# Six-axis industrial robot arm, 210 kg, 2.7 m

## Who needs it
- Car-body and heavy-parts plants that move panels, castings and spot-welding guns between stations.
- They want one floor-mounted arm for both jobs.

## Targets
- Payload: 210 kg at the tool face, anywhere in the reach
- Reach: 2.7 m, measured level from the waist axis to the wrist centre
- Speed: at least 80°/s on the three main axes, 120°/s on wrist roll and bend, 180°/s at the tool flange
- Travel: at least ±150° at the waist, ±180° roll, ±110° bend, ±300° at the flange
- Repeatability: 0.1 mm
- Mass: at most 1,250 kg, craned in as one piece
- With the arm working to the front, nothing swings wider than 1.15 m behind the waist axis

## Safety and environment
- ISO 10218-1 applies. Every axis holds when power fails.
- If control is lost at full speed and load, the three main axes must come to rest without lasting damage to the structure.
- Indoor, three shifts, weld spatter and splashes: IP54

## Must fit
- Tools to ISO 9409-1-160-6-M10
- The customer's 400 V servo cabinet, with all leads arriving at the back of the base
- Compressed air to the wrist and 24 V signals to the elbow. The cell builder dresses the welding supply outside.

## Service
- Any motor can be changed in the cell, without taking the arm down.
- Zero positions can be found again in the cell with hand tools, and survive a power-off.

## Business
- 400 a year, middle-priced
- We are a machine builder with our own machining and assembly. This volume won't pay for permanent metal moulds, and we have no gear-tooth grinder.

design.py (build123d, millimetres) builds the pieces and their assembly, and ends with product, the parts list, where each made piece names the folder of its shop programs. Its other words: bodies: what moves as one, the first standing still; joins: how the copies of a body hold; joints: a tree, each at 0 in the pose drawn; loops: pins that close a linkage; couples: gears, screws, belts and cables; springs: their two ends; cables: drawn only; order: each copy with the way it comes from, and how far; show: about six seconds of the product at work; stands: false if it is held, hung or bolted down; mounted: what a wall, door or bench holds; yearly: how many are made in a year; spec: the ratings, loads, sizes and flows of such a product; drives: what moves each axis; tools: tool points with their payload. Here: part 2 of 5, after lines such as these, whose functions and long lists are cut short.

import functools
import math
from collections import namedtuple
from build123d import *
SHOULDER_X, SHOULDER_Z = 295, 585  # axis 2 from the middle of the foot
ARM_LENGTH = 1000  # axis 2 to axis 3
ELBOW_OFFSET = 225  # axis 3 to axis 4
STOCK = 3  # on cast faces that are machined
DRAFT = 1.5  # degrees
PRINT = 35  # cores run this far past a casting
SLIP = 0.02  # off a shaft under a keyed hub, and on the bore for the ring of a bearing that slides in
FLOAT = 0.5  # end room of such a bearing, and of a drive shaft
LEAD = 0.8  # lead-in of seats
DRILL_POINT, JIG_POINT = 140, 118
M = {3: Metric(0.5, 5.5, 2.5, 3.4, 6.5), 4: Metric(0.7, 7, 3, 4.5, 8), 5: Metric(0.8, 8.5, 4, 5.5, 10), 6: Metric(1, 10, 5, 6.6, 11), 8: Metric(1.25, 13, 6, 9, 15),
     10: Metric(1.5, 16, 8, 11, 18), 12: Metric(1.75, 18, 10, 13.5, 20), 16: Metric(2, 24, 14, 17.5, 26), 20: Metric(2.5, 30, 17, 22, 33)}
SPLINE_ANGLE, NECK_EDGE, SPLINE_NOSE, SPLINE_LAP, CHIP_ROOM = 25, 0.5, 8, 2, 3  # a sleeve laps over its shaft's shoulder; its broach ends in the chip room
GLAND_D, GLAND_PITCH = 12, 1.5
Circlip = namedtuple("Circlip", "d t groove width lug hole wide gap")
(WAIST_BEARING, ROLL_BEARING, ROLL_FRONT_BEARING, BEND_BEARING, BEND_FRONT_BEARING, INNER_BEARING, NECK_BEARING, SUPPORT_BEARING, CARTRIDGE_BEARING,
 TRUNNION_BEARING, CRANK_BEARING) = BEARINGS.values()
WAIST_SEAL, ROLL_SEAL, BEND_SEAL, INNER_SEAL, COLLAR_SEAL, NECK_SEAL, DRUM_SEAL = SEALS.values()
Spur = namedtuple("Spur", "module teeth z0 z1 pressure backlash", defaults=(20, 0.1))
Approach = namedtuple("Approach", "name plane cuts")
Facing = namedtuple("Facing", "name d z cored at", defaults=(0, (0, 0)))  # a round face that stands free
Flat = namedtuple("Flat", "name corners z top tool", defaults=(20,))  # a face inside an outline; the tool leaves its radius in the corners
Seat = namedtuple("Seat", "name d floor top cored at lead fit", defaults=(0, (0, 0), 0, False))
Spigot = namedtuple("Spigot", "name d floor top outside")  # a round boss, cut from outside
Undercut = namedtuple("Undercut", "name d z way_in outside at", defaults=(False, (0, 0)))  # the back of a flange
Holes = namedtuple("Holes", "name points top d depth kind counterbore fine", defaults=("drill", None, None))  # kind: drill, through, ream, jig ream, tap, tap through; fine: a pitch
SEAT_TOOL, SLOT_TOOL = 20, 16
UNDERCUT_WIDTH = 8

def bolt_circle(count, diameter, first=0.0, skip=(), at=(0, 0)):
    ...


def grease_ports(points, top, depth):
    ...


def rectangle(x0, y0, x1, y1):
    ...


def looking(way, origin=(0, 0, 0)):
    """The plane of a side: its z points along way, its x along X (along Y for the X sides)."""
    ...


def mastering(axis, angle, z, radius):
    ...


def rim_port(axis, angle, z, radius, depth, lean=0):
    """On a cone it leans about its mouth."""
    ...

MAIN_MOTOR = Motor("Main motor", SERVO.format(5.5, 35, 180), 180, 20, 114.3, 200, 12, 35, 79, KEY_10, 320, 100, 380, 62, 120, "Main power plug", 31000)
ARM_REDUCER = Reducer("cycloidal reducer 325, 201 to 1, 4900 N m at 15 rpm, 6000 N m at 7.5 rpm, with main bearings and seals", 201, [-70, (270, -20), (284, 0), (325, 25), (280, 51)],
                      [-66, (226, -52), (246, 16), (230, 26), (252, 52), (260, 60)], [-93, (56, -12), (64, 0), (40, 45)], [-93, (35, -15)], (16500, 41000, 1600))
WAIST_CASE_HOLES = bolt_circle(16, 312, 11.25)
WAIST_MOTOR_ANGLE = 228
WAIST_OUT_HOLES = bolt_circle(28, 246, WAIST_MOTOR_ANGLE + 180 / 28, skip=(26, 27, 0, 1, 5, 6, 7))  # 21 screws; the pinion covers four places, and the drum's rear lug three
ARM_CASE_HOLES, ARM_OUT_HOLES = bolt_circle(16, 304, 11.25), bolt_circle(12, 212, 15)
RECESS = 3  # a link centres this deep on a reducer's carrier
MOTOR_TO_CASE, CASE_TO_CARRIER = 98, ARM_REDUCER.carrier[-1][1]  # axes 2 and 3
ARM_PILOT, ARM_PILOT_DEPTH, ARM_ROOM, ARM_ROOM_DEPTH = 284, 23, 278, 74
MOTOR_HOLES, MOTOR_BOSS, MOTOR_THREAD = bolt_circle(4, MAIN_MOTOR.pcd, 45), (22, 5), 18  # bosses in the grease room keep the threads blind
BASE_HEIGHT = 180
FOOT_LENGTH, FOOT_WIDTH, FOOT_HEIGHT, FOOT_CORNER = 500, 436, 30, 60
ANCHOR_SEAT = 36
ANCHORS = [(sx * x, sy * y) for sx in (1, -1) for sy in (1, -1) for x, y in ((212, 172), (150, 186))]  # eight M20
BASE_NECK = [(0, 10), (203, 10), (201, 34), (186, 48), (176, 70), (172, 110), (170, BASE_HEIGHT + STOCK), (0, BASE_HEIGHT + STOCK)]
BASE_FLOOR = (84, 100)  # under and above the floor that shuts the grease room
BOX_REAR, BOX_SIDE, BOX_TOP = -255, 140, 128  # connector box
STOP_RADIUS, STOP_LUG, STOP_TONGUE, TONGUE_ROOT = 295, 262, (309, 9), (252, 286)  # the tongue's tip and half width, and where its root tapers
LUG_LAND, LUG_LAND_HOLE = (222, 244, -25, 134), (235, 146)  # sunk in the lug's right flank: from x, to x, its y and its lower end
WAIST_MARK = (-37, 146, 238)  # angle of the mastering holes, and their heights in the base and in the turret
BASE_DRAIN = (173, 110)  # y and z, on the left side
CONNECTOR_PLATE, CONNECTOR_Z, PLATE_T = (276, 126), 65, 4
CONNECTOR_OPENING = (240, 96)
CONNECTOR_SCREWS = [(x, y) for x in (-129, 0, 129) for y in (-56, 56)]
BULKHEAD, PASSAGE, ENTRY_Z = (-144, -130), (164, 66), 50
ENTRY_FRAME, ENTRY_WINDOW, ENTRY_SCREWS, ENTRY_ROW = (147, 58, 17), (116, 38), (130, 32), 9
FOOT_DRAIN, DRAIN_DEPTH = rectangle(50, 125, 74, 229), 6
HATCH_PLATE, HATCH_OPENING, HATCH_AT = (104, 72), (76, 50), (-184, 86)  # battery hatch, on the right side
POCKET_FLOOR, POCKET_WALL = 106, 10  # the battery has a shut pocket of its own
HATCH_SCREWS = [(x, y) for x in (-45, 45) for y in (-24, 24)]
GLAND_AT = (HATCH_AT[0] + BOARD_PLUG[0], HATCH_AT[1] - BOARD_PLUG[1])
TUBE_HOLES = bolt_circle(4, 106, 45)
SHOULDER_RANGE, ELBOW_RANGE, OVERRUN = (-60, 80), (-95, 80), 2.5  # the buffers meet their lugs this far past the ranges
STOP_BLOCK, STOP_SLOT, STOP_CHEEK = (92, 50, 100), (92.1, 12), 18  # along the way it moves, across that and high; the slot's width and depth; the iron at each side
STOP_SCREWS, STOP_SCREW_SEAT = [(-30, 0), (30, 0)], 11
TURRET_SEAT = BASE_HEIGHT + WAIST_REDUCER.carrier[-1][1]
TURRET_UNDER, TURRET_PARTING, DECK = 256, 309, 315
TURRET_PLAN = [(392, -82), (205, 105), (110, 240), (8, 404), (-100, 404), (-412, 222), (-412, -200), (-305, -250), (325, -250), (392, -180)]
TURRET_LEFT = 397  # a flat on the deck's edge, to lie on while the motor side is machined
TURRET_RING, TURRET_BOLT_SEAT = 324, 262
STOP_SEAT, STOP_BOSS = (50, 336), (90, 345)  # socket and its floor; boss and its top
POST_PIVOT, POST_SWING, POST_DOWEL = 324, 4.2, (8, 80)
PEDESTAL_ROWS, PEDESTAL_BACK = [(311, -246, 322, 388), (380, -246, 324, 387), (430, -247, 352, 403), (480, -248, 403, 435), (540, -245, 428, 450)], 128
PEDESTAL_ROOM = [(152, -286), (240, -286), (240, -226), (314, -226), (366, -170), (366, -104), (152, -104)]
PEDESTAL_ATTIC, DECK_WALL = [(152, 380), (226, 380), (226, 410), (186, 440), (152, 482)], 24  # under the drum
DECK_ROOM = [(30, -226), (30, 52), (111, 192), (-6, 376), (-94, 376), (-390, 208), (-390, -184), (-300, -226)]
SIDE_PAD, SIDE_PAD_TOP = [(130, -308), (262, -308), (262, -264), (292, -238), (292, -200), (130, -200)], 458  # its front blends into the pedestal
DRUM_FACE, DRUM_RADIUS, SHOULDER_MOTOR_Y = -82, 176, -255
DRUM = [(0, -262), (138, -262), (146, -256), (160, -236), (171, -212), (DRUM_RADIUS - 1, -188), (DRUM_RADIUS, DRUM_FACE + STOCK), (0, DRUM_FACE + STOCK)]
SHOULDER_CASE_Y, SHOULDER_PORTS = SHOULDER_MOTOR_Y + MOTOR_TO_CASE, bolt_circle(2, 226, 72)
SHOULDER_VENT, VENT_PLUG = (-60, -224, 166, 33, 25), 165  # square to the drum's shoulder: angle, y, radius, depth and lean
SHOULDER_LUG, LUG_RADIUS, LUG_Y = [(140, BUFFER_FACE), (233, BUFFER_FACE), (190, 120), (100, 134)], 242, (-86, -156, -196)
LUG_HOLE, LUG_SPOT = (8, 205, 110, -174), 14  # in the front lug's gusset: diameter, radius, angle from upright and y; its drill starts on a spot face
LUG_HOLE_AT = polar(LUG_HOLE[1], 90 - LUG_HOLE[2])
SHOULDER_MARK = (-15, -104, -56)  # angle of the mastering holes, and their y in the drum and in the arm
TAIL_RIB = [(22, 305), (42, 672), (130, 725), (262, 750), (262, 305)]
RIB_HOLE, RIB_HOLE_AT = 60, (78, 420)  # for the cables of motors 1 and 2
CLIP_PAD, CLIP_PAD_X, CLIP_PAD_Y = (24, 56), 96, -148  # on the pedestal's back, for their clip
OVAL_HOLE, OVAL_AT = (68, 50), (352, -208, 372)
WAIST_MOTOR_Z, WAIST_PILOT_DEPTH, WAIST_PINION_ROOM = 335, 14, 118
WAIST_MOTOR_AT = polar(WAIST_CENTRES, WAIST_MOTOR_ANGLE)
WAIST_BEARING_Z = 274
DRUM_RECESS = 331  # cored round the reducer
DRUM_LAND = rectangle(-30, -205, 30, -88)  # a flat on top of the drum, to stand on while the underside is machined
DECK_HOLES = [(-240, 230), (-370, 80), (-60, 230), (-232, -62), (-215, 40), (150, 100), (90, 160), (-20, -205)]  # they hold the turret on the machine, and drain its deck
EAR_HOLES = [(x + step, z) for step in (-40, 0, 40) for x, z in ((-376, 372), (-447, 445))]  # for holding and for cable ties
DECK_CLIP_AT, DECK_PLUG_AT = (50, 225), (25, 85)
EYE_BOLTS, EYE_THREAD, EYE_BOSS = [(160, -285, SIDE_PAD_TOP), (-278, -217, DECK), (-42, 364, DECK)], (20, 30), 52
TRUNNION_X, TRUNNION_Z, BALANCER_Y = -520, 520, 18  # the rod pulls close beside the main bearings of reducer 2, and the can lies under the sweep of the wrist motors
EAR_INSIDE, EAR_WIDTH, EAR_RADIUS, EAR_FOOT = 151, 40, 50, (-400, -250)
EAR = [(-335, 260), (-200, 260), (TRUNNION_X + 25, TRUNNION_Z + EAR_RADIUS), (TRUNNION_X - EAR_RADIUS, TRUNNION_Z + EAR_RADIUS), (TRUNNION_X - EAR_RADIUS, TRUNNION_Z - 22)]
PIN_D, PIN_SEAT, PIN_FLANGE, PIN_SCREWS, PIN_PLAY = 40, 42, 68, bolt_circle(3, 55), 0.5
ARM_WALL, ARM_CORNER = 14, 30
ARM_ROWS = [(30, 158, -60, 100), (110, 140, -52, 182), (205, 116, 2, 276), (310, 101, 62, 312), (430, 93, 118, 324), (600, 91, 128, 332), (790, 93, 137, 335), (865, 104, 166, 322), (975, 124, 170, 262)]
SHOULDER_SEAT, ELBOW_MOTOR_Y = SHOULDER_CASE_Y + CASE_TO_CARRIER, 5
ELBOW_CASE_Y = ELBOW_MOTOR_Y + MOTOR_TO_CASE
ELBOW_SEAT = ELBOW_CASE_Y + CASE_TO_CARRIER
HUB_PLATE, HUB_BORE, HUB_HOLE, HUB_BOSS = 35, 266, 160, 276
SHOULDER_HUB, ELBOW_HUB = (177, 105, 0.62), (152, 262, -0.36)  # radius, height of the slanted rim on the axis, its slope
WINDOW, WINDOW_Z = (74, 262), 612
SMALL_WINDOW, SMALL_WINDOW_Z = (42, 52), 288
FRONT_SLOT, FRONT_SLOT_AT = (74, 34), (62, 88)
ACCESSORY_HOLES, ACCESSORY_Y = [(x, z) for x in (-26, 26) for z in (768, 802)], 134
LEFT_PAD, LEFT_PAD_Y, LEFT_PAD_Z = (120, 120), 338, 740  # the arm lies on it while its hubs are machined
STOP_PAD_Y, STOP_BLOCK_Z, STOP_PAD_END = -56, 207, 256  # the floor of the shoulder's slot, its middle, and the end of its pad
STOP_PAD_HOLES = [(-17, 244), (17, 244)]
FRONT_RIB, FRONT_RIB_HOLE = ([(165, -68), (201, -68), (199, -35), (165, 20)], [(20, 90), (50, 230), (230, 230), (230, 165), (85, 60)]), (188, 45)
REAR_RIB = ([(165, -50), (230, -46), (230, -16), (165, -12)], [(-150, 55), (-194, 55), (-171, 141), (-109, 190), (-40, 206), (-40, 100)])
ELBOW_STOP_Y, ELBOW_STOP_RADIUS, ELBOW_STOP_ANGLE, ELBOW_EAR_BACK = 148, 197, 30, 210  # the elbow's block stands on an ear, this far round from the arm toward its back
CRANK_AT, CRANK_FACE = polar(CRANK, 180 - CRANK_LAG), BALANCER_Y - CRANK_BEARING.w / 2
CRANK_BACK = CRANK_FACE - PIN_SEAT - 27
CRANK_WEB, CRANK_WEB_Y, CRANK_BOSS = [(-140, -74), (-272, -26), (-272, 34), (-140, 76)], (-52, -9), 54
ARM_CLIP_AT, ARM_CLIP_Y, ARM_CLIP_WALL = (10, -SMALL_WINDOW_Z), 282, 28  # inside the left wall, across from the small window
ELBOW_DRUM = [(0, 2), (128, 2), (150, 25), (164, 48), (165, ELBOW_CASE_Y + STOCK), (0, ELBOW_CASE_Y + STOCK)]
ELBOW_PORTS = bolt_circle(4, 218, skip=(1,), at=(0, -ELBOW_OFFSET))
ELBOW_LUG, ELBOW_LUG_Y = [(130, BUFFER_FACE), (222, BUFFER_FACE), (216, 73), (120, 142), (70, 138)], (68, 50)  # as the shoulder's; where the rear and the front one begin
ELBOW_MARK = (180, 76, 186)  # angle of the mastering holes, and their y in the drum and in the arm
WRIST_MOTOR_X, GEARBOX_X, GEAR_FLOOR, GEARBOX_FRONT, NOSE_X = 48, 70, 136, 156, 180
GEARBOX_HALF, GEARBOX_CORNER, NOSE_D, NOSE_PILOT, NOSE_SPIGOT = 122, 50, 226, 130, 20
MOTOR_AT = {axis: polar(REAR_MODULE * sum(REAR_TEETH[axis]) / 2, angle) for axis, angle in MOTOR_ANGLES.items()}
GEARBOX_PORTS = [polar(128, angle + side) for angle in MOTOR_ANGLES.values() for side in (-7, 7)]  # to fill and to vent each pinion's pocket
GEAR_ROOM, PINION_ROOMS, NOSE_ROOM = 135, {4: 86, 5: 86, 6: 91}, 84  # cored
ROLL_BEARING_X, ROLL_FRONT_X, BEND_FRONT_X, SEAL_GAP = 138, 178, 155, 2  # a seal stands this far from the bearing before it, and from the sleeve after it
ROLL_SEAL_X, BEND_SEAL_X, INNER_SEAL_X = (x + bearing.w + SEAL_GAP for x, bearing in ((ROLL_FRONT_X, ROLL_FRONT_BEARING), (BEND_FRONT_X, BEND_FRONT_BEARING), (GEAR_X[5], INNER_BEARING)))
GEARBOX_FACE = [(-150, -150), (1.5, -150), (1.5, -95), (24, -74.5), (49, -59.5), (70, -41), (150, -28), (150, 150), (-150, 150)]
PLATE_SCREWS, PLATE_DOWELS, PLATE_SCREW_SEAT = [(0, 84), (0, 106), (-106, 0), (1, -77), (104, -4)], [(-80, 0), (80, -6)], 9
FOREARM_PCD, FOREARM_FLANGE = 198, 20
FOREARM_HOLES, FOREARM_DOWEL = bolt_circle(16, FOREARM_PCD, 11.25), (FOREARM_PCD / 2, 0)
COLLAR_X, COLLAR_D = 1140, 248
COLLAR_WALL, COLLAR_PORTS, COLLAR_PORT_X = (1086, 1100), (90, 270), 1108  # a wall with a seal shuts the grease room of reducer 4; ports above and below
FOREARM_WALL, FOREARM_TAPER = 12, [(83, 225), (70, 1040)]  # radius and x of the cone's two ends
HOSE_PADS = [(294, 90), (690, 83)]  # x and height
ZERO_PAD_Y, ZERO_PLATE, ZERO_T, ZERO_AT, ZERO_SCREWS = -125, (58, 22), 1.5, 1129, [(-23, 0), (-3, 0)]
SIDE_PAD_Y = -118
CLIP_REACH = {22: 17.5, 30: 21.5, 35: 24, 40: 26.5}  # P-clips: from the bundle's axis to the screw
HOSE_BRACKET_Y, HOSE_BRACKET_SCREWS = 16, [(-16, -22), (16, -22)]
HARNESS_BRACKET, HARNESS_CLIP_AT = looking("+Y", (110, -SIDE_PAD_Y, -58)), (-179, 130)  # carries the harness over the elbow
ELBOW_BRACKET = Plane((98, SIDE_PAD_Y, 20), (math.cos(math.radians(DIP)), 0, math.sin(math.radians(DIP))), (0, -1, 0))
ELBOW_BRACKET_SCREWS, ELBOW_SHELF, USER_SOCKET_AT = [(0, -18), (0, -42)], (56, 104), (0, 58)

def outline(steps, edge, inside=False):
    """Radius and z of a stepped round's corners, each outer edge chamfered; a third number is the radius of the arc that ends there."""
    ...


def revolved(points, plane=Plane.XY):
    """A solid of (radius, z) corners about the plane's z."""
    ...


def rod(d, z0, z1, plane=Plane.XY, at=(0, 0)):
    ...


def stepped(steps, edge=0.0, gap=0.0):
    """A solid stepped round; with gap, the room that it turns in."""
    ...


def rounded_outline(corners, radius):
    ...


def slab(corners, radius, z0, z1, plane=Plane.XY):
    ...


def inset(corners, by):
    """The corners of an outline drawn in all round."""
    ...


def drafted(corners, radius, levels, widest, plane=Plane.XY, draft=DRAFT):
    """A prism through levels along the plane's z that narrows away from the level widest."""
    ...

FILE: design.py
def hole_solid(holes):
    """One hole below z = 0: threads plain at their major diameter, blind holes with the drill's point."""
    r, depth, slope = holes.d / 2, holes.depth, math.tan(math.radians(90 - DRILL_POINT / 2))
    mouth = [(0, 0), (r, 0)]
    if holes.counterbore:
        wide, deep = holes.counterbore
        mouth = [(0, 0), (wide / 2, 0), (wide / 2, -deep), (r, -deep)]
    if holes.kind == "tap":
        core, end = tap_drill(holes.d, holes.fine) / 2, depth + 2 * (holes.fine or M[holes.d].pitch)
        return revolved([*mouth, (r, -depth), (core, -depth), (core, -end), (0, -end - core * slope)])
    if holes.kind == "ream":
        core, end = r - 0.1, depth + 1
        return revolved([*mouth, (r, -depth), (core, -depth), (core, -end), (0, -end - core * slope)])
    if holes.kind == "jig ream":
        return revolved([*mouth, (r, -depth), (r - 0.1, -depth), (0, -depth - (r - 0.1) / math.tan(math.radians(JIG_POINT / 2)))])
    return revolved([*mouth, (r, -depth), (0, -depth - (r * slope if holes.kind == "drill" else 0))])


def tap_drill(d, fine=None):
    return d - fine if fine else {8: 6.8, 12: 10.2}.get(d, d - M[d].pitch)


def cutters(side):
    """What the machine takes off from one side."""
    solids = []
    for cut in side.cuts:
        if isinstance(cut, Facing):
            solids.append(rod(cut.d + 2, cut.z, cut.z + STOCK + 1, side.plane, cut.at))
        elif isinstance(cut, Flat):
            solids.append(slab(cut.corners, cut.tool / 2, cut.z, cut.top, side.plane))
        elif isinstance(cut, Seat):
            r, plane = cut.d / 2, side.plane.shift_origin(side.plane.from_local_coords(cut.at))
            mouth = [(r, cut.top - cut.lead), (r + cut.lead, cut.top)] if cut.lead else [(r, cut.top)]
            solids.append(revolved([(0, cut.floor), (r, cut.floor), *mouth, (0, cut.top)], plane))
        elif isinstance(cut, Spigot):
            r, far = cut.d / 2, cut.outside / 2 + 2
            solids.append(revolved([(r, cut.floor), (far, cut.floor), (far, cut.top), (r - LEAD, cut.top), (r, cut.top - LEAD)], side.plane))
        elif isinstance(cut, Undercut):
            span = (cut.z - UNDERCUT_WIDTH, cut.z)
            inner, outer = (cut.d / 2, cut.way_in / 2 + 2) if cut.outside else (0, cut.d / 2)
            solids.append(revolved([(inner, span[0]), (outer, span[0]), (outer, span[1]), (inner, span[1])], side.plane.shift_origin(side.plane.from_local_coords(cut.at))))
        else:
            hole = hole_solid(cut)
            solids.append([side.plane.location * Pos(*p, cut.top) * hole for p in cut.points])
    return solids


def machined(blank, sides):
    with BuildPart() as piece:
        add(blank)
        for side in sides:
            for cutter in cutters(side):
                add(cutter, mode=Mode.SUBTRACT, clean=False)
    return piece.part


def casting(outside, cores):
    with BuildPart() as piece:
        add(outside)
        for core in cores:
            add(core, mode=Mode.SUBTRACT, clean=False)
    return piece.part


def spline_teeth(splines, z0, z1):
    return Spur(splines.module, splines.teeth, min(z0, z1), max(z0, z1), SPLINE_ANGLE, 0)


def splined_ends(spec):
    """Of each splined end of a shaft: its splines, its way, the z of its shoulder, the seat behind that, and its teeth, which begin past the neck."""
    levels, rows, ends = [spec.outside[0], *(row[1] for row in spec.outside[1:])], spec.outside[1:], []
    for splines, way in spec.splined:
        k = bool(splines.nose)
        end, shoulder = levels[::-way][k:k + 2]
        ends.append((splines, way, shoulder, rows[::-way][k + 1][0], spline_teeth(splines, shoulder + way * splines.run_out, end)))
    return ends


def nose_middle(splines, way, shoulder):
    return shoulder + way * (splines.length + SPLINE_NOSE / 2)


def grooves_of(spec):
    """Each groove with the z of its two walls; a circlip has 0.1 of play."""
    noses = [(splines.nose, nose_middle(splines, way, shoulder) - splines.nose.t / 2) for splines, way, shoulder, *_ in splined_ends(spec) if splines.nose]
    return [(cut, z - play, z + cut.t + play) for cut, z in [*spec.grooves, *noses] for play in [0.05 * isinstance(cut, Circlip)]]


def turned(spec):
    outside = outline(spec.outside, spec.edge)
    inside = outline(spec.inside, spec.edge, inside=True) if spec.inside else [(0, outside[0][1]), (0, outside[-1][1])]
    with BuildPart() as piece:
        add(revolved(outside + inside[::-1]))
        for cut, z0, z1 in grooves_of(spec):
            add(revolved(rectangle(cut.groove / 2, z0, cut.d / 2 + math.copysign(0.1, cut.d - cut.groove), z1)), mode=Mode.SUBTRACT)
        for splines, way, shoulder, seat, _ in splined_ends(spec):
            r, edge, far = splines.neck / 2, seat / 2 - NECK_EDGE, shoulder + way * splines.run_out
            add(revolved([(r, far), (r, shoulder), (edge, shoulder), (edge + 1, shoulder - way), (edge + 1, far)]), mode=Mode.SUBTRACT)
    return piece.part


def half_tooth(module, teeth, radius, backlash, pressure=20):
    """Half the angle that an involute tooth spans at a radius; backlash is taken off its thickness."""
    pitch, pressure = module * teeth / 2, math.radians(pressure)
    angle = math.acos(min(1, pitch * math.cos(pressure) / radius))
    return (math.pi * module / 2 - backlash) / (2 * pitch) + math.tan(pressure) - pressure - math.tan(angle) + angle


def tooth_gaps(spur):
    """The ring of metal that the hob takes; a tooth stands on +x."""
    m, pitch = spur.module, spur.module * spur.teeth / 2
    radii = [pitch + m * k for k in (-1.25, -0.6, 0, 0.55, 1.1)]
    halves = [math.degrees(half_tooth(m, spur.teeth, r, spur.backlash, spur.pressure)) for r in radii]
    step = 360 / spur.teeth
    with BuildPart() as gaps:
        with BuildSketch(Plane.XY.offset(spur.z0)):
            with BuildLine():
                near = Spline(*[polar(r, a) for r, a in zip(radii, halves)])
                far = Spline(*[polar(r, step - a) for r, a in zip(radii, halves)])
                Line(near @ 0, far @ 0)
                Line(near @ 1, far @ 1)
            make_face()
        extrude(amount=spur.z1 - spur.z0)
    return [Rot(0, 0, k * step) * gaps.part.solid() for k in range(spur.teeth)]


def splined_bore(splines):
    """The corners of what the broach takes from a hub; a tooth of the shaft stands on +x."""
    m, count = splines.module, splines.teeth
    radii = [splines.bore / 2 - 0.1 * m, m * (count / 2 + 0.25), splines.tip / 2 + 0.1 * m]
    flank = [(r, math.degrees(half_tooth(m, count, r, -splines.play, SPLINE_ANGLE))) for r in radii]
    return [polar(r, 360 * k / count + side * half) for k in range(count) for side in (-1, 1) for r, half in flank[::-side]]


def keyway(bore, key, z0, z1):
    """Broached in a hub, on +x."""
    return slab(rectangle(0, -key.w / 2, bore / 2 + key.hub, key.w / 2), 0, z0, z1)


def key_place(d, key, z):
    """Where a key lies on a shaft along z: on +x, its length along z."""
    return Plane((d / 2 - key.shaft, 0, z), (0, 0, 1), (1, 0, 0))


def key_solid(key, plane=Plane.XY, extra=0.0):
    with BuildPart() as solid:
        with BuildSketch(plane):
            SlotOverall(key.length, key.w)
        extrude(amount=key.h + extra)
    return solid.part


def keyseat(d, key, z):
    return key_solid(key, key_place(d, key, z), extra=1)


def smooth(rows, count):
    """Rows at even steps on a curve through the given ones that never overshoots them."""
    rates = [[(v - u) / (b[0] - a[0]) for u, v in zip(a, b)] for a, b in zip(rows, rows[1:])]
    slopes = [rates[0], *([2 * p * q / (p + q) if p * q > 0 else 0 for p, q in zip(a, b)] for a, b in zip(rates, rates[1:])), rates[-1]]
    out = []
    for i in range(count):
        s = rows[0][0] + (rows[-1][0] - rows[0][0]) * i / (count - 1)
        k = min(sum(s > r[0] for r in rows[1:]), len(rows) - 2)
        h = rows[k + 1][0] - rows[k][0]
        t = (s - rows[k][0]) / h
        out.append([(1 + 2 * t) * (1 - t) ** 2 * a + t * (1 - t) ** 2 * h * p + t * t * (3 - 2 * t) * b + t * t * (t - 1) * h * q for a, b, p, q in zip(rows[k], rows[k + 1], slopes[k], slopes[k + 1])])
    return out


def roofed_section(half, y0, y1, radius):
    """A rounded box section whose two sides lean in from the parting x = 0."""
    lean = half * math.tan(math.radians(DRAFT))
    with BuildSketch() as flat:
        Polygon((half, y0 + lean), (half, y1 - lean), (0, y1), (-half, y1 - lean), (-half, y0 + lean), (0, y0), align=None)
        fillet([v for v in flat.vertices() if abs(v.X) > 1], radius)
    return flat.sketch.face().outer_wire()


# ================================================================ base
def centred(size, at=(0, 0), more=0.0):
    return rectangle(at[0] - size[0] / 2 - more, at[1] - size[1] / 2 - more, at[0] + size[0] / 2 + more, at[1] + size[1] / 2 + more)


def moved(points, at):
    return [(x + at[0], y + at[1]) for x, y in points]


def swung(points, angle, at=(0, 0)):
    return moved([tuple(Vector(*p).rotate(Axis.Z, angle))[:2] for p in points], at)


@functools.cache
def base_outside():
    with BuildPart() as base:
        add(drafted(centred((FOOT_LENGTH, FOOT_WIDTH)), FOOT_CORNER, (-STOCK, FOOT_HEIGHT), -STOCK, draft=3))
        fillet(base.edges().group_by(Axis.Z)[-1], 5)
        add(revolved(BASE_NECK))
        for x, y in ANCHORS:
            add(Pos(x, y, 20) * revolved([(0, 0), (27, 0), (23, ANCHOR_SEAT + STOCK - 20), (0, ANCHOR_SEAT + STOCK - 20)]))
        add(drafted(rectangle(BOX_REAR - 4, -BOX_SIDE - 4, -40, BOX_SIDE + 4), 8, (-STOCK, BOX_TOP), -STOCK, draft=1))
        add(drafted([(150, -38), (STOP_LUG + 4, -30), (STOP_LUG + 4, 30), (150, 38)], 12, (-STOCK, BASE_HEIGHT + STOCK), -STOCK))
        tip, half = STOP_TONGUE
        flank = [(TONGUE_ROOT[0], half + 19), (TONGUE_ROOT[1], half + 3), (tip + 3, half + 3)]
        add(drafted(flank + [(x, -y) for x, y in flank[::-1]], 4, (-STOCK, BASE_HEIGHT + STOCK), -STOCK, draft=1))
        x0, x1, y, z = LUG_LAND
        add(drafted(rectangle(x0, y - 20, x1, y), 3, (z, BASE_HEIGHT + 2 * STOCK), z, draft=-DRAFT), mode=Mode.SUBTRACT)
    return base.part


@functools.cache
def base_cores():
    under, above = BASE_FLOOR
    with BuildPart() as room:  # cable room under the floor, grease room above it
        add(revolved([(0, -PRINT), (165, -PRINT), (162, 30), (150, under - 10), (140, under), (39, under), (39, above + STOCK), (130, above + STOCK), (ARM_ROOM / 2, above + 12), (ARM_ROOM / 2, BASE_HEIGHT + PRINT), (0, BASE_HEIGHT + PRINT)]))
        add(slab(rectangle(BOX_REAR, -BOX_SIDE, BULKHEAD[1], BOX_SIDE), 0, -PRINT, under), mode=Mode.SUBTRACT)
        add(slab(centred(CONNECTOR_OPENING, (0, CONNECTOR_Z)), 10, BOX_REAR - PRINT, -160, looking("+X")))
        add(slab(centred(PASSAGE, (0, ENTRY_Z)), 8, -170, BULKHEAD[0], looking("+X")))
        add(slab(centred(ENTRY_WINDOW, (0, ENTRY_Z)), 4, *BULKHEAD, looking("+X")))
        add(slab(rectangle(-240, POCKET_WALL - POCKET_FLOOR, -152, 122), 10, 40, BOX_TOP - 12))
        add(slab(centred(HATCH_OPENING, HATCH_AT, POCKET_WALL), 10, POCKET_FLOOR - POCKET_WALL, BOX_SIDE, looking("-Y")), mode=Mode.SUBTRACT)
    pocket = slab(centred(HATCH_OPENING, HATCH_AT), 6, POCKET_FLOOR, BOX_SIDE + PRINT, looking("-Y"))
    return [room.part, pocket, drafted(rectangle(184, -18, STOP_LUG - 18, 18), 8, (-PRINT, BASE_HEIGHT - 36), -PRINT)]  # the stop lug is hollow


BASE_SIDES = [
    Approach("top", looking("+Z"), [
        Facing("Reducer face", 340, BASE_HEIGHT, ARM_ROOM),
        Flat("Stop lug", rectangle(150, -50, STOP_TONGUE[0] + 16, 50), BASE_HEIGHT, BASE_HEIGHT + STOCK),
        Flat("Connector face", rectangle(BOX_REAR - 22, -BOX_SIDE - 30, BOX_REAR, BOX_SIDE + 30), FOOT_HEIGHT, BOX_TOP),
        Flat("Hatch face", rectangle(BOX_REAR - 26, -BOX_SIDE - 22, HATCH_AT[0] + HATCH_PLATE[0] / 2 + 11, -BOX_SIDE), HATCH_AT[1] - HATCH_PLATE[1] / 2 - 3, BOX_TOP),
        Seat("Reducer pilot", ARM_PILOT, BASE_HEIGHT - ARM_PILOT_DEPTH, BASE_HEIGHT, ARM_ROOM, lead=LEAD, fit=True),
        Seat("Cable tube face", 128, BASE_FLOOR[1], BASE_FLOOR[1] + STOCK, 78),
        Seat("Cable tube pilot", 84, BASE_FLOOR[0] - 1, BASE_FLOOR[1], 78, lead=LEAD, fit=True),
        Holes("Reducer screws", WAIST_CASE_HOLES, BASE_HEIGHT, 12, 26, "tap"),
        Holes("Cable tube screws", TUBE_HOLES, BASE_FLOOR[1], 6, 10, "tap"),
        Holes("Anchor holes", ANCHORS, ANCHOR_SEAT + STOCK, M[20].clear, ANCHOR_SEAT + 2 * STOCK, "through", (38, STOCK))]),
    Approach("foot", looking("-Z"), [
        Flat("Foot", rectangle(-270, -228, STOP_TONGUE[0] + 16, 228), 0, STOCK),
        Flat("Drain groove", [(x, -y) for x, y in FOOT_DRAIN], -DRAIN_DEPTH, 0),
        Flat("Connector face", rectangle(BOX_REAR - 22, -BOX_SIDE - 30, BOX_REAR, BOX_SIDE + 30), -FOOT_HEIGHT - 2, 0)])]
BASE_JIG = [
    Approach("rear", looking("-X"), [Holes("Connector plate screws", moved(CONNECTOR_SCREWS, (0, -CONNECTOR_Z)), -BOX_REAR, 6, 11, "tap"),
                                     Holes("Entry frame screws", centred(ENTRY_SCREWS, (0, -ENTRY_Z)), -BULKHEAD[0], 5, BULKHEAD[1] - BULKHEAD[0], "tap through")]),
    Approach("hatch", looking("-Y"), [Holes("Hatch screws", moved(HATCH_SCREWS, HATCH_AT), BOX_SIDE, 5, 10, "tap"),
                                      Holes("Gland", [GLAND_AT], POCKET_FLOOR, GLAND_D, POCKET_WALL, "tap through", fine=GLAND_PITCH)]),
    Approach("drain", looking("+Y"), [grease_ports([(0, -BASE_DRAIN[1])], BASE_DRAIN[0], 44)]),
    Approach("stop lug", looking("-Y"), [Holes("Hole in the land", [LUG_LAND_HOLE], -LUG_LAND[2], 6, 8)]),
    mastering(Plane.XY, WAIST_MARK[0], WAIST_MARK[1], BASE_NECK[5][0])]


def make_base():
    return machined(casting(base_outside(), base_cores()), BASE_SIDES + BASE_JIG)


# ================================================================ turret
SHOULDER_AXIS = looking("+Y", (SHOULDER_X, 0, SHOULDER_Z))
EAR_SPANS = [(BALANCER_Y - EAR_INSIDE - EAR_WIDTH, BALANCER_Y - EAR_INSIDE), (BALANCER_Y + EAR_INSIDE, BALANCER_Y + EAR_INSIDE + EAR_WIDTH)]
WAIST_MOTOR_SQUARE = bolt_circle(4, (MAIN_MOTOR.flange + 6) * math.sqrt(2), WAIST_MOTOR_ANGLE + 45, at=WAIST_MOTOR_AT)


def web(corners, radius, y0, y1):
    """An upright plate on the deck, y0 to y1 thick at its top and thicker toward the parting."""
    top = max(z for _, z in corners)
    spread = (top - TURRET_PARTING) * math.tan(math.radians(1))
    with BuildPart() as plate:
        add(slab(corners, radius, -y1 - 10, -y0 + 10, looking("-Y")))
        add(slab([(y0 - spread, TURRET_PARTING), (y1 + spread, TURRET_PARTING), (y1, top), (y0, top)], 0, -600, 600, looking("+X")), mode=Mode.INTERSECT)
    return plate.part


def pedestal_section(z, side, near, front):
    corners = [(PEDESTAL_BACK, side), (near, side), (front, -180), (front, DRUM_FACE - 2), (PEDESTAL_BACK, DRUM_FACE - 2)]
    return Pos(0, 0, z) * rounded_outline(corners, 40).outer_wire()


def lug_outline(corners, angle, sense, at):
    """What a buffer meets, seen from the right, when its block is at angle from upright and moves in that sense."""
    return swung([(sense * across, out) for out, across in corners], -angle, at)


def shoulder_lug(angle, sense):
    """Its gusset reaches past the drum's thin rim"""
    front, back, foot = LUG_Y
    with BuildPart() as lug:
        add(slab(lug_outline(SHOULDER_LUG, angle + sense * OVERRUN, sense, (SHOULDER_X, SHOULDER_Z)), 4, -front, -foot, looking("-Y")))
        add(revolved([(0, foot), (DRUM_RADIUS - 3, foot), (LUG_RADIUS + 2, back), (LUG_RADIUS + 2, 0), (0, 0)], SHOULDER_AXIS), mode=Mode.INTERSECT)
    return lug.part


def drum_core(points, floor, plane):
    """A reducer's grease room, less the bosses of its motor's screws."""
    with BuildPart() as core:
        add(revolved(points, plane))
        add([rod(MOTOR_BOSS[0], floor, floor + MOTOR_BOSS[1], plane, at) for at in MOTOR_HOLES], mode=Mode.SUBTRACT)
    return core.part


@functools.cache
def turret_outside():
    with BuildPart() as turret:
        add(drafted(TURRET_PLAN, 36, (TURRET_UNDER, TURRET_PARTING, DECK), TURRET_PARTING, draft=4))
        add(slab([(165, TURRET_UNDER), (165, 200), (420, 200), (420, 302)], 0, -500, 500, looking("-Y")), mode=Mode.SUBTRACT)  # the underside rises toward the front
        add(revolved([(0, TURRET_SEAT - RECESS - STOCK), (TURRET_RING / 2 - 1, TURRET_SEAT - RECESS - STOCK), (TURRET_RING / 2 + 1, TURRET_UNDER + 5), (0, TURRET_UNDER + 5)]))
        add(Pos(*WAIST_MOTOR_AT, 0) * revolved([(0, TURRET_SEAT - 2), (WAIST_PINION_ROOM / 2 + 10, TURRET_SEAT - 2), (WAIST_PINION_ROOM / 2 + 16, TURRET_UNDER + 5), (0, TURRET_UNDER + 5)]))
        add(drafted(WAIST_MOTOR_SQUARE, 16, (DECK - 4, WAIST_MOTOR_Z + STOCK), DECK - 4, draft=3))
        add(Solid.make_loft([pedestal_section(*row) for row in smooth(PEDESTAL_ROWS, 9)]))
        add(revolved(DRUM, SHOULDER_AXIS))
        add(slab(moved(DRUM_LAND, (SHOULDER_X, 0)), 8, SHOULDER_Z + DRUM_RADIUS - 14, SHOULDER_Z + DRUM_RADIUS + 1))
        add(slab(SIDE_PAD, 18, 280, SIDE_PAD_TOP))
        add(web(TAIL_RIB, 12, -208, -178))
        add([shoulder_lug(angle, sense) for angle, sense in zip(SHOULDER_RANGE, (-1, 1))])
        boss, top = STOP_BOSS[0] / 2, STOP_BOSS[1]
        add(Pos(-STOP_RADIUS, 0, 0) * revolved([(0, TURRET_UNDER), (boss - 2, TURRET_UNDER), (boss, TURRET_PARTING), (boss - 3, top), (0, top)]))
        for y0, y1 in EAR_SPANS:  # ears of the balancer
            outward = STOCK if y0 > BALANCER_Y else 0
            add(web(EAR, 40, y0 + outward - STOCK + 0.9, y1 + outward - 0.9))
            add(drafted(rectangle(EAR_FOOT[0], y0 - 13, EAR_FOOT[1], y1 + 13), 10, (DECK - 4, DECK + 36), DECK - 4, draft=4))
        add(slab(centred(CLIP_PAD, (CLIP_PAD_Y, RIB_HOLE_AT[1] + 10)), 6, CLIP_PAD_X, PEDESTAL_BACK + 4, looking("+X")))
        split(bisect_by=looking("-Y", (0, TURRET_LEFT, 0)))
    return turret.part


@functools.cache
def turret_cores():
    case, face = SHOULDER_CASE_Y, DRUM_FACE + PRINT
    drum = drum_core([(0, -262 - PRINT), (54, -262 - PRINT), (54, case - ARM_ROOM_DEPTH), (ARM_ROOM / 2, case - ARM_ROOM_DEPTH), (ARM_ROOM / 2, case + STOCK), (DRUM_RECESS / 2, case + STOCK), (DRUM_RECESS / 2, face), (0, face)],
                     case - ARM_ROOM_DEPTH, SHOULDER_AXIS)
    with BuildPart() as gears:
        add(stepped([TURRET_SEAT - PRINT, (212, WAIST_BEARING_Z - 1), (116, WAIST_BEARING_Z + 16), (88, DECK + PRINT)]))
        add(Pos(*WAIST_MOTOR_AT, 0) * stepped([232, (WAIST_PINION_ROOM, WAIST_MOTOR_Z - WAIST_PILOT_DEPTH), (MAIN_MOTOR.pilot - 5, WAIST_MOTOR_Z + PRINT)]))
    with BuildPart() as pedestal:
        add(drafted(PEDESTAL_ROOM, 16, (230, 404), 230, draft=1))
        add(slab(PEDESTAL_ATTIC, 6, 110, 222, looking("-Y")))
        with BuildSketch(Plane(OVAL_AT, (1, 1, 0.25), (1, -1, 0))):
            SlotOverall(*OVAL_HOLE)
        extrude(amount=50, both=True)
    with BuildPart() as deck:  # hollow from below, round the ring, the bosses, and the ribs that lead to the stop post and the two ears
        add(drafted(DECK_ROOM, 14, (230, DECK - DECK_WALL), 230, draft=3))
        add([rod(TURRET_RING + 8, 220, DECK), rod(WAIST_PINION_ROOM + 34, 220, DECK, at=WAIST_MOTOR_AT)], mode=Mode.SUBTRACT)
        add([slab(rectangle(-300, -20, 0, 20), 0, 220, DECK), rod(STOP_BOSS[0], 220, DECK, at=(-STOP_RADIUS, 0))], mode=Mode.SUBTRACT)
        add([slab(swung(rectangle(0, -11, 480, 11), math.degrees(math.atan2(sum(span), sum(EAR_FOOT)))), 0, 220, DECK) for span in EAR_SPANS], mode=Mode.SUBTRACT)
        add([rod(EYE_BOSS, 220, DECK, at=(x, y)) for x, y, z in EYE_BOLTS if z == DECK], mode=Mode.SUBTRACT)
    return [drum, gears.part, pedestal.part, *deck.solids(), rod(RIB_HOLE, 165, 225, looking("-Y"), RIB_HOLE_AT), rod(STOP_SEAT[0] - 2 * STOCK, 230, STOP_SEAT[1] - STOCK, at=(-STOP_RADIUS, 0))]


def ear_cuts(face, up):
    at = (TRUNNION_X - SHOULDER_X, up * (TRUNNION_Z - SHOULDER_Z))
    return [Seat("Pin face", PIN_FLANGE + 4, face, face + STOCK + 2, at=at), Seat("Pin bore", PIN_D, face - EAR_WIDTH - 3, face, at=at, lead=LEAD, fit=True),
            Holes("Pin screws", moved(PIN_SCREWS, at), face, 6, 14, "tap")]

TURRET_SIDES = [
    Approach("underside", looking("-Z"), [
        Facing("Ring face", TURRET_RING, RECESS - TURRET_SEAT, 212),
        Seat("Carrier recess", 272, -TURRET_SEAT, RECESS - TURRET_SEAT, 212, lead=LEAD, fit=True),
        Seat("Bearing seat", WAIST_BEARING.od + SLIP, -WAIST_BEARING_Z - WAIST_BEARING.w - FLOAT, 1 - WAIST_BEARING_Z, 116, lead=LEAD, fit=True),
        Seat("Stop post seat", STOP_SEAT[0], -STOP_SEAT[1], -TURRET_UNDER, at=(-STOP_RADIUS, 0), lead=LEAD, fit=True)]),
    Approach("deck", looking("+Z"), [
        Flat("Motor pad", inset(WAIST_MOTOR_SQUARE, -4), WAIST_MOTOR_Z, WAIST_MOTOR_Z + STOCK),
        Seat("Motor pilot", MAIN_MOTOR.pilot, WAIST_MOTOR_Z - WAIST_PILOT_DEPTH - 1, WAIST_MOTOR_Z, MAIN_MOTOR.pilot - 5, WAIST_MOTOR_AT, LEAD, fit=True),
        Seat("Seal seat", WAIST_SEAL.od, DECK - WAIST_SEAL.w, DECK, 88, lead=LEAD, fit=True),
        Holes("Motor screws", bolt_circle(4, MAIN_MOTOR.pcd, WAIST_MOTOR_ANGLE + 45, at=WAIST_MOTOR_AT), WAIST_MOTOR_Z, 12, 24, "tap"),
        Holes("Carrier screws", WAIST_OUT_HOLES, WAIST_MOTOR_Z, M[12].clear, WAIST_MOTOR_Z - TURRET_SEAT, "through", (M[12].counterbore, WAIST_MOTOR_Z - TURRET_BOLT_SEAT)),
        Holes("Harness clip screw", [DECK_CLIP_AT], DECK, 6, 12, "tap"),
        grease_ports([DECK_PLUG_AT], DECK, DECK - WAIST_BEARING_Z + 1)]),
    Approach("arm side", SHOULDER_AXIS, [
        Seat("Drum face", 2 * DRUM_RADIUS + 4, DRUM_FACE, DRUM_FACE + STOCK, DRUM_RECESS),
        Seat("Reducer face", DRUM_RECESS - 3, SHOULDER_CASE_Y, SHOULDER_CASE_Y + STOCK, ARM_ROOM),
        Seat("Reducer pilot", ARM_PILOT, SHOULDER_CASE_Y - ARM_PILOT_DEPTH, SHOULDER_CASE_Y, ARM_ROOM, lead=LEAD, fit=True),
        Holes("Reducer screws", ARM_CASE_HOLES, SHOULDER_CASE_Y, 12, 24, "tap"),
        *ear_cuts(EAR_SPANS[1][1], -1)]),
    Approach("motor side", looking("-Y", SHOULDER_AXIS.origin), [
        Flat("Side pad", rectangle(SIDE_PAD[0][0] - SHOULDER_X - 14, 266 - SHOULDER_Z, SIDE_PAD[1][0] - SHOULDER_X + 14, SIDE_PAD_TOP - SHOULDER_Z + 14), -SIDE_PAD[0][1] - STOCK, -SIDE_PAD[0][1]),
        Seat("Motor face", 254, -SHOULDER_MOTOR_Y, 262, 108),
        Seat("Motor pilot", MAIN_MOTOR.pilot, ARM_ROOM_DEPTH - SHOULDER_CASE_Y - 1, -SHOULDER_MOTOR_Y, 108, lead=LEAD, fit=True),
        Seat("Spot face on the front lug", LUG_SPOT, -LUG_HOLE[3], 9 - LUG_HOLE[3], at=LUG_HOLE_AT),
        Holes("Motor screws", MOTOR_HOLES, -SHOULDER_MOTOR_Y, 12, MOTOR_THREAD, "tap"),
        grease_ports(SHOULDER_PORTS, -SHOULDER_MOTOR_Y, MOTOR_TO_CASE - ARM_ROOM_DEPTH),
        *ear_cuts(-EAR_SPANS[0][0], 1)])]
TURRET_PORTS = [rim_port(SHOULDER_AXIS, *SHOULDER_VENT)]
TURRET_JIG = [Approach("eye bolts", looking("+Z"), [Holes("Eye bolt", [(x, y)], z, EYE_THREAD[0], EYE_THREAD[1] + 4, "tap") for x, y, z in EYE_BOLTS]),
              mastering(Plane.XY, WAIST_MARK[0], WAIST_MARK[2], TURRET_RING / 2 + 0.5), mastering(SHOULDER_AXIS, SHOULDER_MARK[0], SHOULDER_MARK[1], DRUM_RADIUS), *TURRET_PORTS,
              Approach("front lug", looking("-Y", SHOULDER_AXIS.origin), [Holes("Hole in the front lug", [LUG_HOLE_AT], -LUG_HOLE[3], LUG_HOLE[0], 14, "jig ream")]),
              Approach("rear", looking("-X"), [Holes("Dowel of the stop post", [(0, -POST_PIVOT)], STOP_RADIUS + STOP_BOSS[0] / 2, POST_DOWEL[0], STOP_BOSS[0], "jig ream"),
                                               Holes("Clip screw", [(CLIP_PAD_Y, -RIB_HOLE_AT[1] - CLIP_REACH[30])], -CLIP_PAD_X, 6, 12, "tap")])]
TURRET_HELD = [Approach("deck", looking("+Z"), [Holes("Holding holes", DECK_HOLES, DECK, M[8].clear, DECK - TURRET_UNDER, "through")]),
               Approach("ears", looking("-Y"), [Holes("Holding holes", EAR_HOLES, 8 - EAR_SPANS[0][0], M[8].clear, EAR_WIDTH + 14, "through")]),
               Approach("ears", looking("+Y"), [Holes("Holding holes", [(x, -z) for x, z in EAR_HOLES], EAR_SPANS[1][1] + 8, M[8].clear, EAR_WIDTH + 14, "through")])]


def make_turret():
    return machined(casting(turret_outside(), turret_cores()), TURRET_SIDES + TURRET_JIG + TURRET_HELD)


# ================================================================ lower arm
ELBOW_END = looking("+Y", (0, 0, ARM_LENGTH))
STOP_HALF, ELBOW_EAR_END = STOP_BLOCK[0] / 2 + STOP_CHEEK, ELBOW_STOP_RADIUS + STOP_BLOCK[1] / 2 + 10


def on_ear(points):
    """Points across and out along the elbow's ear, as seen from the right."""
    return swung(points, 180 - ELBOW_STOP_ANGLE, (0, ARM_LENGTH))


def arm_loft(wall, z0=None, z1=None):
    rows = smooth(ARM_ROWS, 22)
    slopes = [[(b - a) / (rows[min(k + 1, 21)][0] - rows[max(k - 1, 0)][0]) for a, b in zip(rows[max(k - 1, 0)], rows[min(k + 1, 21)])] for k in range(22)]
    sections = [Pos(0, 0, z) * roofed_section(half - wall, y0 + wall * math.hypot(1, s[2]), y1 - wall * math.hypot(1, s[3]), ARM_CORNER - wall)
                for (z, half, y0, y1), s in zip(rows, slopes) if not wall or z0 <= z <= z1]
    return Solid.make_loft(sections)


def hub(size, seat, z):
    """A cup round a reducer's bolt circle, its rim slanting up to the arm."""
    radius, rim, slope = size
    face, shoulder = seat - RECESS - STOCK, seat + (21 if radius > 160 else -1)
    with BuildPart() as cup:
        add(revolved([(0, face), (HUB_BOSS / 2, face), (HUB_BOSS / 2, shoulder), (radius - 4, shoulder), (radius, shoulder + 4), (radius, 400), (0, 400)], looking("+Y", (0, 0, z))))
        split(bisect_by=Plane((0, rim, z), z_dir=(0, -1, slope)))
    return cup.part


def hub_rib(section, corners):
    with BuildPart() as rib:
        add(revolved(section, looking("+Y")))
        add(slab(corners, 16, -100, 100, looking("-Y")), mode=Mode.INTERSECT)
    return rib.part


@functools.cache
def arm_outside():
    with BuildPart() as arm:
        add(arm_loft(0))
        add(hub(SHOULDER_HUB, SHOULDER_SEAT, 0), clean=False)
        add(hub(ELBOW_HUB, ELBOW_SEAT, ARM_LENGTH), clean=False)
        add(drafted(rectangle(STOP_PAD_Y - STOP_SLOT[1], 150, 40, STOP_PAD_END), 6, (-STOP_HALF, 0, STOP_HALF), 0, looking("+X")), clean=False)
        for near, face in ((ELBOW_DRUM[-2][0] + 3, ELBOW_STOP_Y - STOP_SLOT[1]), (ELBOW_HUB[0] - 30, ELBOW_SEAT + 2)):  # the ear, and its root behind the reducer
            add(slab(on_ear(rectangle(-STOP_HALF, near, STOP_HALF, ELBOW_EAR_END)), 8, -ELBOW_EAR_BACK, -face, looking("-Y")), clean=False)
        add(drafted(rectangle(ACCESSORY_Y - STOCK - 1, 750, 146, 820), 4, (-44, 0, 44), 0, looking("+X")), clean=False)
        add(slab(centred(LEFT_PAD, (0, -LEFT_PAD_Z)), 12, LEFT_PAD_Y - 16, LEFT_PAD_Y, looking("+Y")), clean=False)
        for rib in (FRONT_RIB, REAR_RIB):
            add(hub_rib(*rib), clean=False)
        # the balancer's crank
        add(slab(CRANK_WEB, 24, *CRANK_WEB_Y, looking("+Y")), clean=False)
        back, boss = CRANK_BACK, CRANK_BOSS / 2
        add(revolved([(0, back), (boss - 9, back), (boss, CRANK_WEB_Y[0] + 1), (boss, CRANK_FACE + STOCK), (0, CRANK_FACE + STOCK)], looking("+Y", (CRANK_AT[0], 0, -CRANK_AT[1]))), clean=False)
    return arm.part


@functools.cache
def arm_cores():
    cups = [revolved([(0, seat - PRINT - STOCK), (HUB_HOLE / 2, seat - PRINT - STOCK), (HUB_HOLE / 2, seat + HUB_PLATE + STOCK), (HUB_BORE / 2 - 6, seat + HUB_PLATE + STOCK), (HUB_BORE / 2, seat + HUB_PLATE + 9), (HUB_BORE / 2, top), (0, top)], looking("+Y", (0, 0, z)))
            for seat, z, top in ((SHOULDER_SEAT, 0, 270), (ELBOW_SEAT, ARM_LENGTH, 360))]
    with BuildPart() as room:
        add(arm_loft(ARM_WALL, 70, 935))
        add(slab(rectangle(-200, -100, 200, SHOULDER_SEAT + HUB_PLATE + 30), 0, 0, 200), mode=Mode.SUBTRACT, clean=False)
        add(slab(rectangle(-200, 100, 200, ELBOW_SEAT + HUB_PLATE + 12), 0, 835, 1000), mode=Mode.SUBTRACT, clean=False)
        add(rod(24, ARM_CLIP_Y, ARM_CLIP_Y + ARM_CLIP_WALL, looking("+Y"), ARM_CLIP_AT), mode=Mode.SUBTRACT, clean=False)
    openings = [slab(centred(WINDOW, (0, WINDOW_Z)), 30, -200, -80, looking("-Y")), slab(centred(SMALL_WINDOW, (0, SMALL_WINDOW_Z)), 10, -130, 0, looking("-Y")),
                slab(centred(FRONT_SLOT, FRONT_SLOT_AT), 16, 60, 200, looking("+X"))]
    openings += [slab(centred((72, 62), (0, -203)), 12, -16, 60, looking("+Y"))]  # behind the stop pad
    openings += [rod(PIN_D - 2 * STOCK, CRANK_FACE - PIN_SEAT + STOCK, CRANK_FACE + 20, looking("+Y"), CRANK_AT)]
    return [room.part, *cups, *openings]


def hub_cuts(seat, z):
    at = (0, z)
    return [Facing("Hub face", HUB_BOSS, RECESS - seat, HUB_HOLE, at),
            Seat("Carrier recess", ARM_REDUCER.carrier[-1][0], -seat, RECESS - seat, HUB_HOLE, at, LEAD, fit=True),
            Holes("Carrier screws", moved(ARM_OUT_HOLES, at), -seat, M[16].clear, HUB_PLATE, "through")]


def stop_cuts(place, radius, end, floor, top):
    """The slot that takes a stop block's thrust, and the threads that hold the block down."""
    half = STOP_SLOT[0] / 2
    return [Flat("Slot of the stop block", place(rectangle(-half, radius - (STOP_BLOCK[1] + SLOT_TOOL) / 2 - 1, half, end + SLOT_TOOL / 2 + 2)), -floor, -top, SLOT_TOOL),
            Holes("Stop block screws", place(moved(STOP_SCREWS, (0, radius))), -floor, 16, 27, "tap")]


ARM_SIDES = [
    Approach("reducer side", looking("-Y"), [
        *hub_cuts(SHOULDER_SEAT, 0), *hub_cuts(ELBOW_SEAT, ARM_LENGTH),
        *stop_cuts(list, STOP_BLOCK_Z, STOP_PAD_END, STOP_PAD_Y, SHOULDER_SEAT + 21),
        *stop_cuts(on_ear, ELBOW_STOP_RADIUS, ELBOW_EAR_END, ELBOW_STOP_Y, ELBOW_STOP_Y - STOP_SLOT[1] - 1),
        Flat("Accessory pad", rectangle(-58, 742, 58, 832), -ACCESSORY_Y, STOCK + 1 - ACCESSORY_Y),
        Holes("Holes in the stop pad", STOP_PAD_HOLES, -STOP_PAD_Y, 8, 14, "tap"),
        Holes("Hole in the front rib", [polar(*FRONT_RIB_HOLE)], STOP_SLOT[1] - STOP_PAD_Y, 8, 20, "tap", (18, 5)),
        Holes("Accessory holes", ACCESSORY_HOLES, -ACCESSORY_Y, 10, 28, "tap through")]),
    Approach("crank side", looking("+Y"), [
        *[Undercut("Seat of the screw heads", 244, seat + HUB_PLATE + UNDERCUT_WIDTH, HUB_HOLE, at=(0, -z)) for seat, z in ((SHOULDER_SEAT, 0), (ELBOW_SEAT, ARM_LENGTH))],
        Seat("Crank face", CRANK_BOSS + 2, CRANK_FACE, CRANK_FACE + STOCK, PIN_D - 2 * STOCK, CRANK_AT),
        Seat("Crank pin seat", PIN_D, CRANK_FACE - PIN_SEAT, CRANK_FACE, at=CRANK_AT, lead=LEAD, fit=True),
        Holes("Crank pin screw", [CRANK_AT], CRANK_FACE - PIN_SEAT, 12, 18, "tap"),
        Holes("Harness clip screw", [ARM_CLIP_AT], ARM_CLIP_Y + ARM_CLIP_WALL, 6, ARM_CLIP_WALL, "tap through")])]
ARM_JIG = [mastering(looking("+Y"), SHOULDER_MARK[0], SHOULDER_MARK[2], SHOULDER_HUB[0]), mastering(ELBOW_END, ELBOW_MARK[0], ELBOW_MARK[2], ELBOW_HUB[0])]


def make_lower_arm():
    return machined(casting(arm_outside(), arm_cores()), ARM_SIDES + ARM_JIG)


# ================================================================ elbow housing
ELBOW_AXIS = looking("+Y", (0, 0, -ELBOW_OFFSET))


def elbow_lug(stop, sense, y):
    """It stays under the edge of the motor plate, which comes in over it"""
    with BuildPart() as lug:
        add(slab(lug_outline(ELBOW_LUG, 180 + ELBOW_STOP_ANGLE - stop + sense * OVERRUN, sense, (0, -ELBOW_OFFSET)), 3, SIDE_PAD_Y, -y, looking("-Y")))
        add(slab(inset(GEARBOX_FACE, -1.5), 0, -200, GEARBOX_X, looking("+X")), mode=Mode.SUBTRACT)
    return lug.part


@functools.cache
def elbow_outside():
    end = NOSE_X + NOSE_SPIGOT + STOCK
    with BuildPart() as housing:
        add(drafted(centred((2 * GEARBOX_HALF,) * 2), GEARBOX_CORNER, (GEARBOX_X - STOCK, GEARBOX_FRONT), GEARBOX_X - STOCK, looking("+X"), draft=1))
        fillet(housing.edges().group_by(Axis.X)[-1], 8)
        add(revolved([(0, 140), (NOSE_D / 2 + 2, 140), (NOSE_D / 2, NOSE_X + STOCK), (NOSE_PILOT / 2 + STOCK, NOSE_X + STOCK), (NOSE_PILOT / 2 + STOCK - 1, end), (0, end)], looking("+X")))
        add(revolved(ELBOW_DRUM, ELBOW_AXIS))
        add(slab([(100, -130), (150, -262), (176, -170), (176, -90), (100, -90)], 8, -92, -22, looking("-Y")))  # gusset under the nose
        add([elbow_lug(*lug) for lug in zip(ELBOW_RANGE, (1, -1), ELBOW_LUG_Y)])
    return housing.part


@functools.cache
def elbow_cores():
    case = ELBOW_CASE_Y
    drum = drum_core([(0, -PRINT), (54, -PRINT), (54, case - ARM_ROOM_DEPTH), (ARM_ROOM / 2, case - ARM_ROOM_DEPTH), (ARM_ROOM / 2, case + STOCK), (170, case + STOCK), (170, case + PRINT), (0, case + PRINT)],
                     case - ARM_ROOM_DEPTH, ELBOW_AXIS)
    with BuildPart() as gears:
        add(rod(GEAR_ROOM, GEARBOX_X - PRINT, GEAR_FLOOR, looking("+X")))
        add([rod(PINION_ROOMS[axis], GEARBOX_X - PRINT, GEAR_FLOOR + 1, looking("+X"), at) for axis, at in MOTOR_AT.items()])
        add(rod(76, GEARBOX_X + 14, GEAR_FLOOR + 1, looking("+X"), (58, -54)))  # lightens the corner at the drum
        add(rod(NOSE_ROOM, GEAR_FLOOR - 5, NOSE_X + NOSE_SPIGOT + PRINT, looking("+X")))
    return [drum, gears.part]


def from_behind(points):
    return [(y, -z) for y, z in points]


ELBOW_SIDES = [
    Approach("reducer side", ELBOW_AXIS, [
        Flat("Left pad", rectangle(GEARBOX_X - 18, -ELBOW_OFFSET - 100, 172, 100 - ELBOW_OFFSET), -SIDE_PAD_Y, GEARBOX_HALF),
        Seat("Reducer face", 338, ELBOW_CASE_Y, ELBOW_CASE_Y + STOCK, ARM_ROOM),
        Seat("Reducer pilot", ARM_PILOT, ELBOW_CASE_Y - ARM_PILOT_DEPTH, ELBOW_CASE_Y, ARM_ROOM, lead=LEAD, fit=True),
        Holes("Reducer screws", ARM_CASE_HOLES, ELBOW_CASE_Y, 12, 24, "tap"),
        Holes("Harness bracket screws", moved(HOSE_BRACKET_SCREWS, tuple(ELBOW_AXIS.to_local_coords(HARNESS_BRACKET.origin))), -SIDE_PAD_Y, 8, 13, "tap")]),
    Approach("motor side", looking("-Y"), [
        Flat("Motor face", centred((186, 186), (0, -ELBOW_OFFSET)), -ELBOW_MOTOR_Y, STOCK - ELBOW_MOTOR_Y),
        Flat("Bracket pad", rectangle(GEARBOX_X - 18, -100, 172, 100), -SIDE_PAD_Y, GEARBOX_HALF),
        Seat("Motor pilot", MAIN_MOTOR.pilot, ARM_ROOM_DEPTH - ELBOW_CASE_Y - 1, -ELBOW_MOTOR_Y, 108, (0, -ELBOW_OFFSET), LEAD, fit=True),
        Holes("Motor screws", moved(MOTOR_HOLES, (0, -ELBOW_OFFSET)), -ELBOW_MOTOR_Y, 12, MOTOR_THREAD, "tap"),
        grease_ports(ELBOW_PORTS, STOCK - ELBOW_MOTOR_Y, MOTOR_TO_CASE - ARM_ROOM_DEPTH + STOCK),
        Holes("Bracket screws", [(v.X, v.Z) for v in map(ELBOW_BRACKET.from_local_coords, ELBOW_BRACKET_SCREWS)], -SIDE_PAD_Y, 8, 14, "tap")]),
    Approach("gearbox", looking("-X"), [
        Flat("Motor plate face", from_behind(GEARBOX_FACE), -GEARBOX_X, STOCK - GEARBOX_X),
        Seat("Bearing seat", ROLL_BEARING.od + SLIP, -ROLL_BEARING_X - ROLL_BEARING.w - FLOAT, -GEAR_FLOOR, NOSE_ROOM, lead=LEAD, fit=True),
        Seat("Way to the front bearing", ROLL_FRONT_BEARING.od + LEAD, 2 - ROLL_FRONT_X, -ROLL_BEARING_X - ROLL_BEARING.w - FLOAT, NOSE_ROOM),
        Seat("Front bearing seat", ROLL_FRONT_BEARING.od + SLIP, -ROLL_FRONT_X - ROLL_FRONT_BEARING.w, 2 - ROLL_FRONT_X, NOSE_ROOM, fit=True),
        Holes("Motor plate screws", from_behind(PLATE_SCREWS), -GEARBOX_X, 8, 20, "tap"),
        Holes("Dowels", from_behind(PLATE_DOWELS), -GEARBOX_X, 8, 12, "ream")]),
    Approach("nose", looking("+X"), [
        Facing("Spigot's end", NOSE_PILOT + 2 * STOCK, NOSE_X + NOSE_SPIGOT, NOSE_ROOM),
        Spigot("Spigot and forearm face", NOSE_PILOT - 0.15, NOSE_X, NOSE_X + NOSE_SPIGOT, NOSE_D),
        Seat("Seal seat", ROLL_SEAL.od, ROLL_SEAL_X, NOSE_X + NOSE_SPIGOT, NOSE_ROOM, lead=LEAD, fit=True),
        Holes("Forearm screws", FOREARM_HOLES, NOSE_X, 12, 26, "tap"),
        Holes("Forearm dowel", [FOREARM_DOWEL], NOSE_X, 8, 12, "jig ream"),
        grease_ports(GEARBOX_PORTS, GEARBOX_FRONT, GEARBOX_FRONT - GEAR_FLOOR)])]
ELBOW_JIG = [mastering(ELBOW_AXIS, ELBOW_MARK[0], ELBOW_MARK[1], ELBOW_DRUM[-2][0])]


def make_elbow_housing():
    return machined(casting(elbow_outside(), elbow_cores()), ELBOW_SIDES + ELBOW_JIG)


# ================================================================ forearm
@functools.cache
def forearm_outside():
    back, front = NOSE_X + FOREARM_FLANGE + STOCK, COLLAR_X + STOCK
    with BuildPart() as forearm:
        with BuildSketch(Plane.XY):
            with BuildLine():
                (r0, x0), (r1, x1) = FOREARM_TAPER
                Polyline((x0, r0), (back + 7, r0 + 2), (back, r0 + 6), (back, NOSE_D / 2 - 1), (NOSE_X - STOCK, NOSE_D / 2 - 1), (NOSE_X - STOCK, 0), (front, 0), (front, COLLAR_D / 2), (front - 42, COLLAR_D / 2))
                RadiusArc((front - 42, COLLAR_D / 2), (front - 52, COLLAR_D / 2 - 9), -11)
                Line((front - 52, COLLAR_D / 2 - 9), (front - 60, r1 + 26))
                Spline((front - 60, r1 + 26), (x1, r1), tangents=((-8, -19), (-1, 0)))
                Line((x1, r1), (x0, r0))
            make_face()
        revolve(axis=Axis.X)
        for x, height in HOSE_PADS:
            add(drafted(centred((64, 56), (x, 0)), 8, (height - 22, height + STOCK), height - 22, draft=4))
        add(drafted(centred((44, 28), (ZERO_AT - 10, 0)), 3, (110, STOCK - ZERO_PAD_Y), 110, looking("-Y"), draft=3))
    return forearm.part


@functools.cache
def forearm_cores():
    (r0, x0), (r1, x1) = FOREARM_TAPER
    (back, front), hole, mouth = COLLAR_WALL, COLLAR_SEAL.od / 2 - STOCK, NOSE_PILOT / 2 - STOCK
    return [revolved([(0, NOSE_X - PRINT), (mouth, NOSE_X - PRINT), (mouth, NOSE_X + NOSE_SPIGOT + 10), (r0 - FOREARM_WALL, x0 + 4), (r1 - FOREARM_WALL, x1 + 6), (r1 - 4, back - 6), (r1 - 10, back),
                      (hole, back), (hole, front), (93, front), (97, front + 4), (97, COLLAR_X + PRINT), (0, COLLAR_X + PRINT)], looking("+X"))]
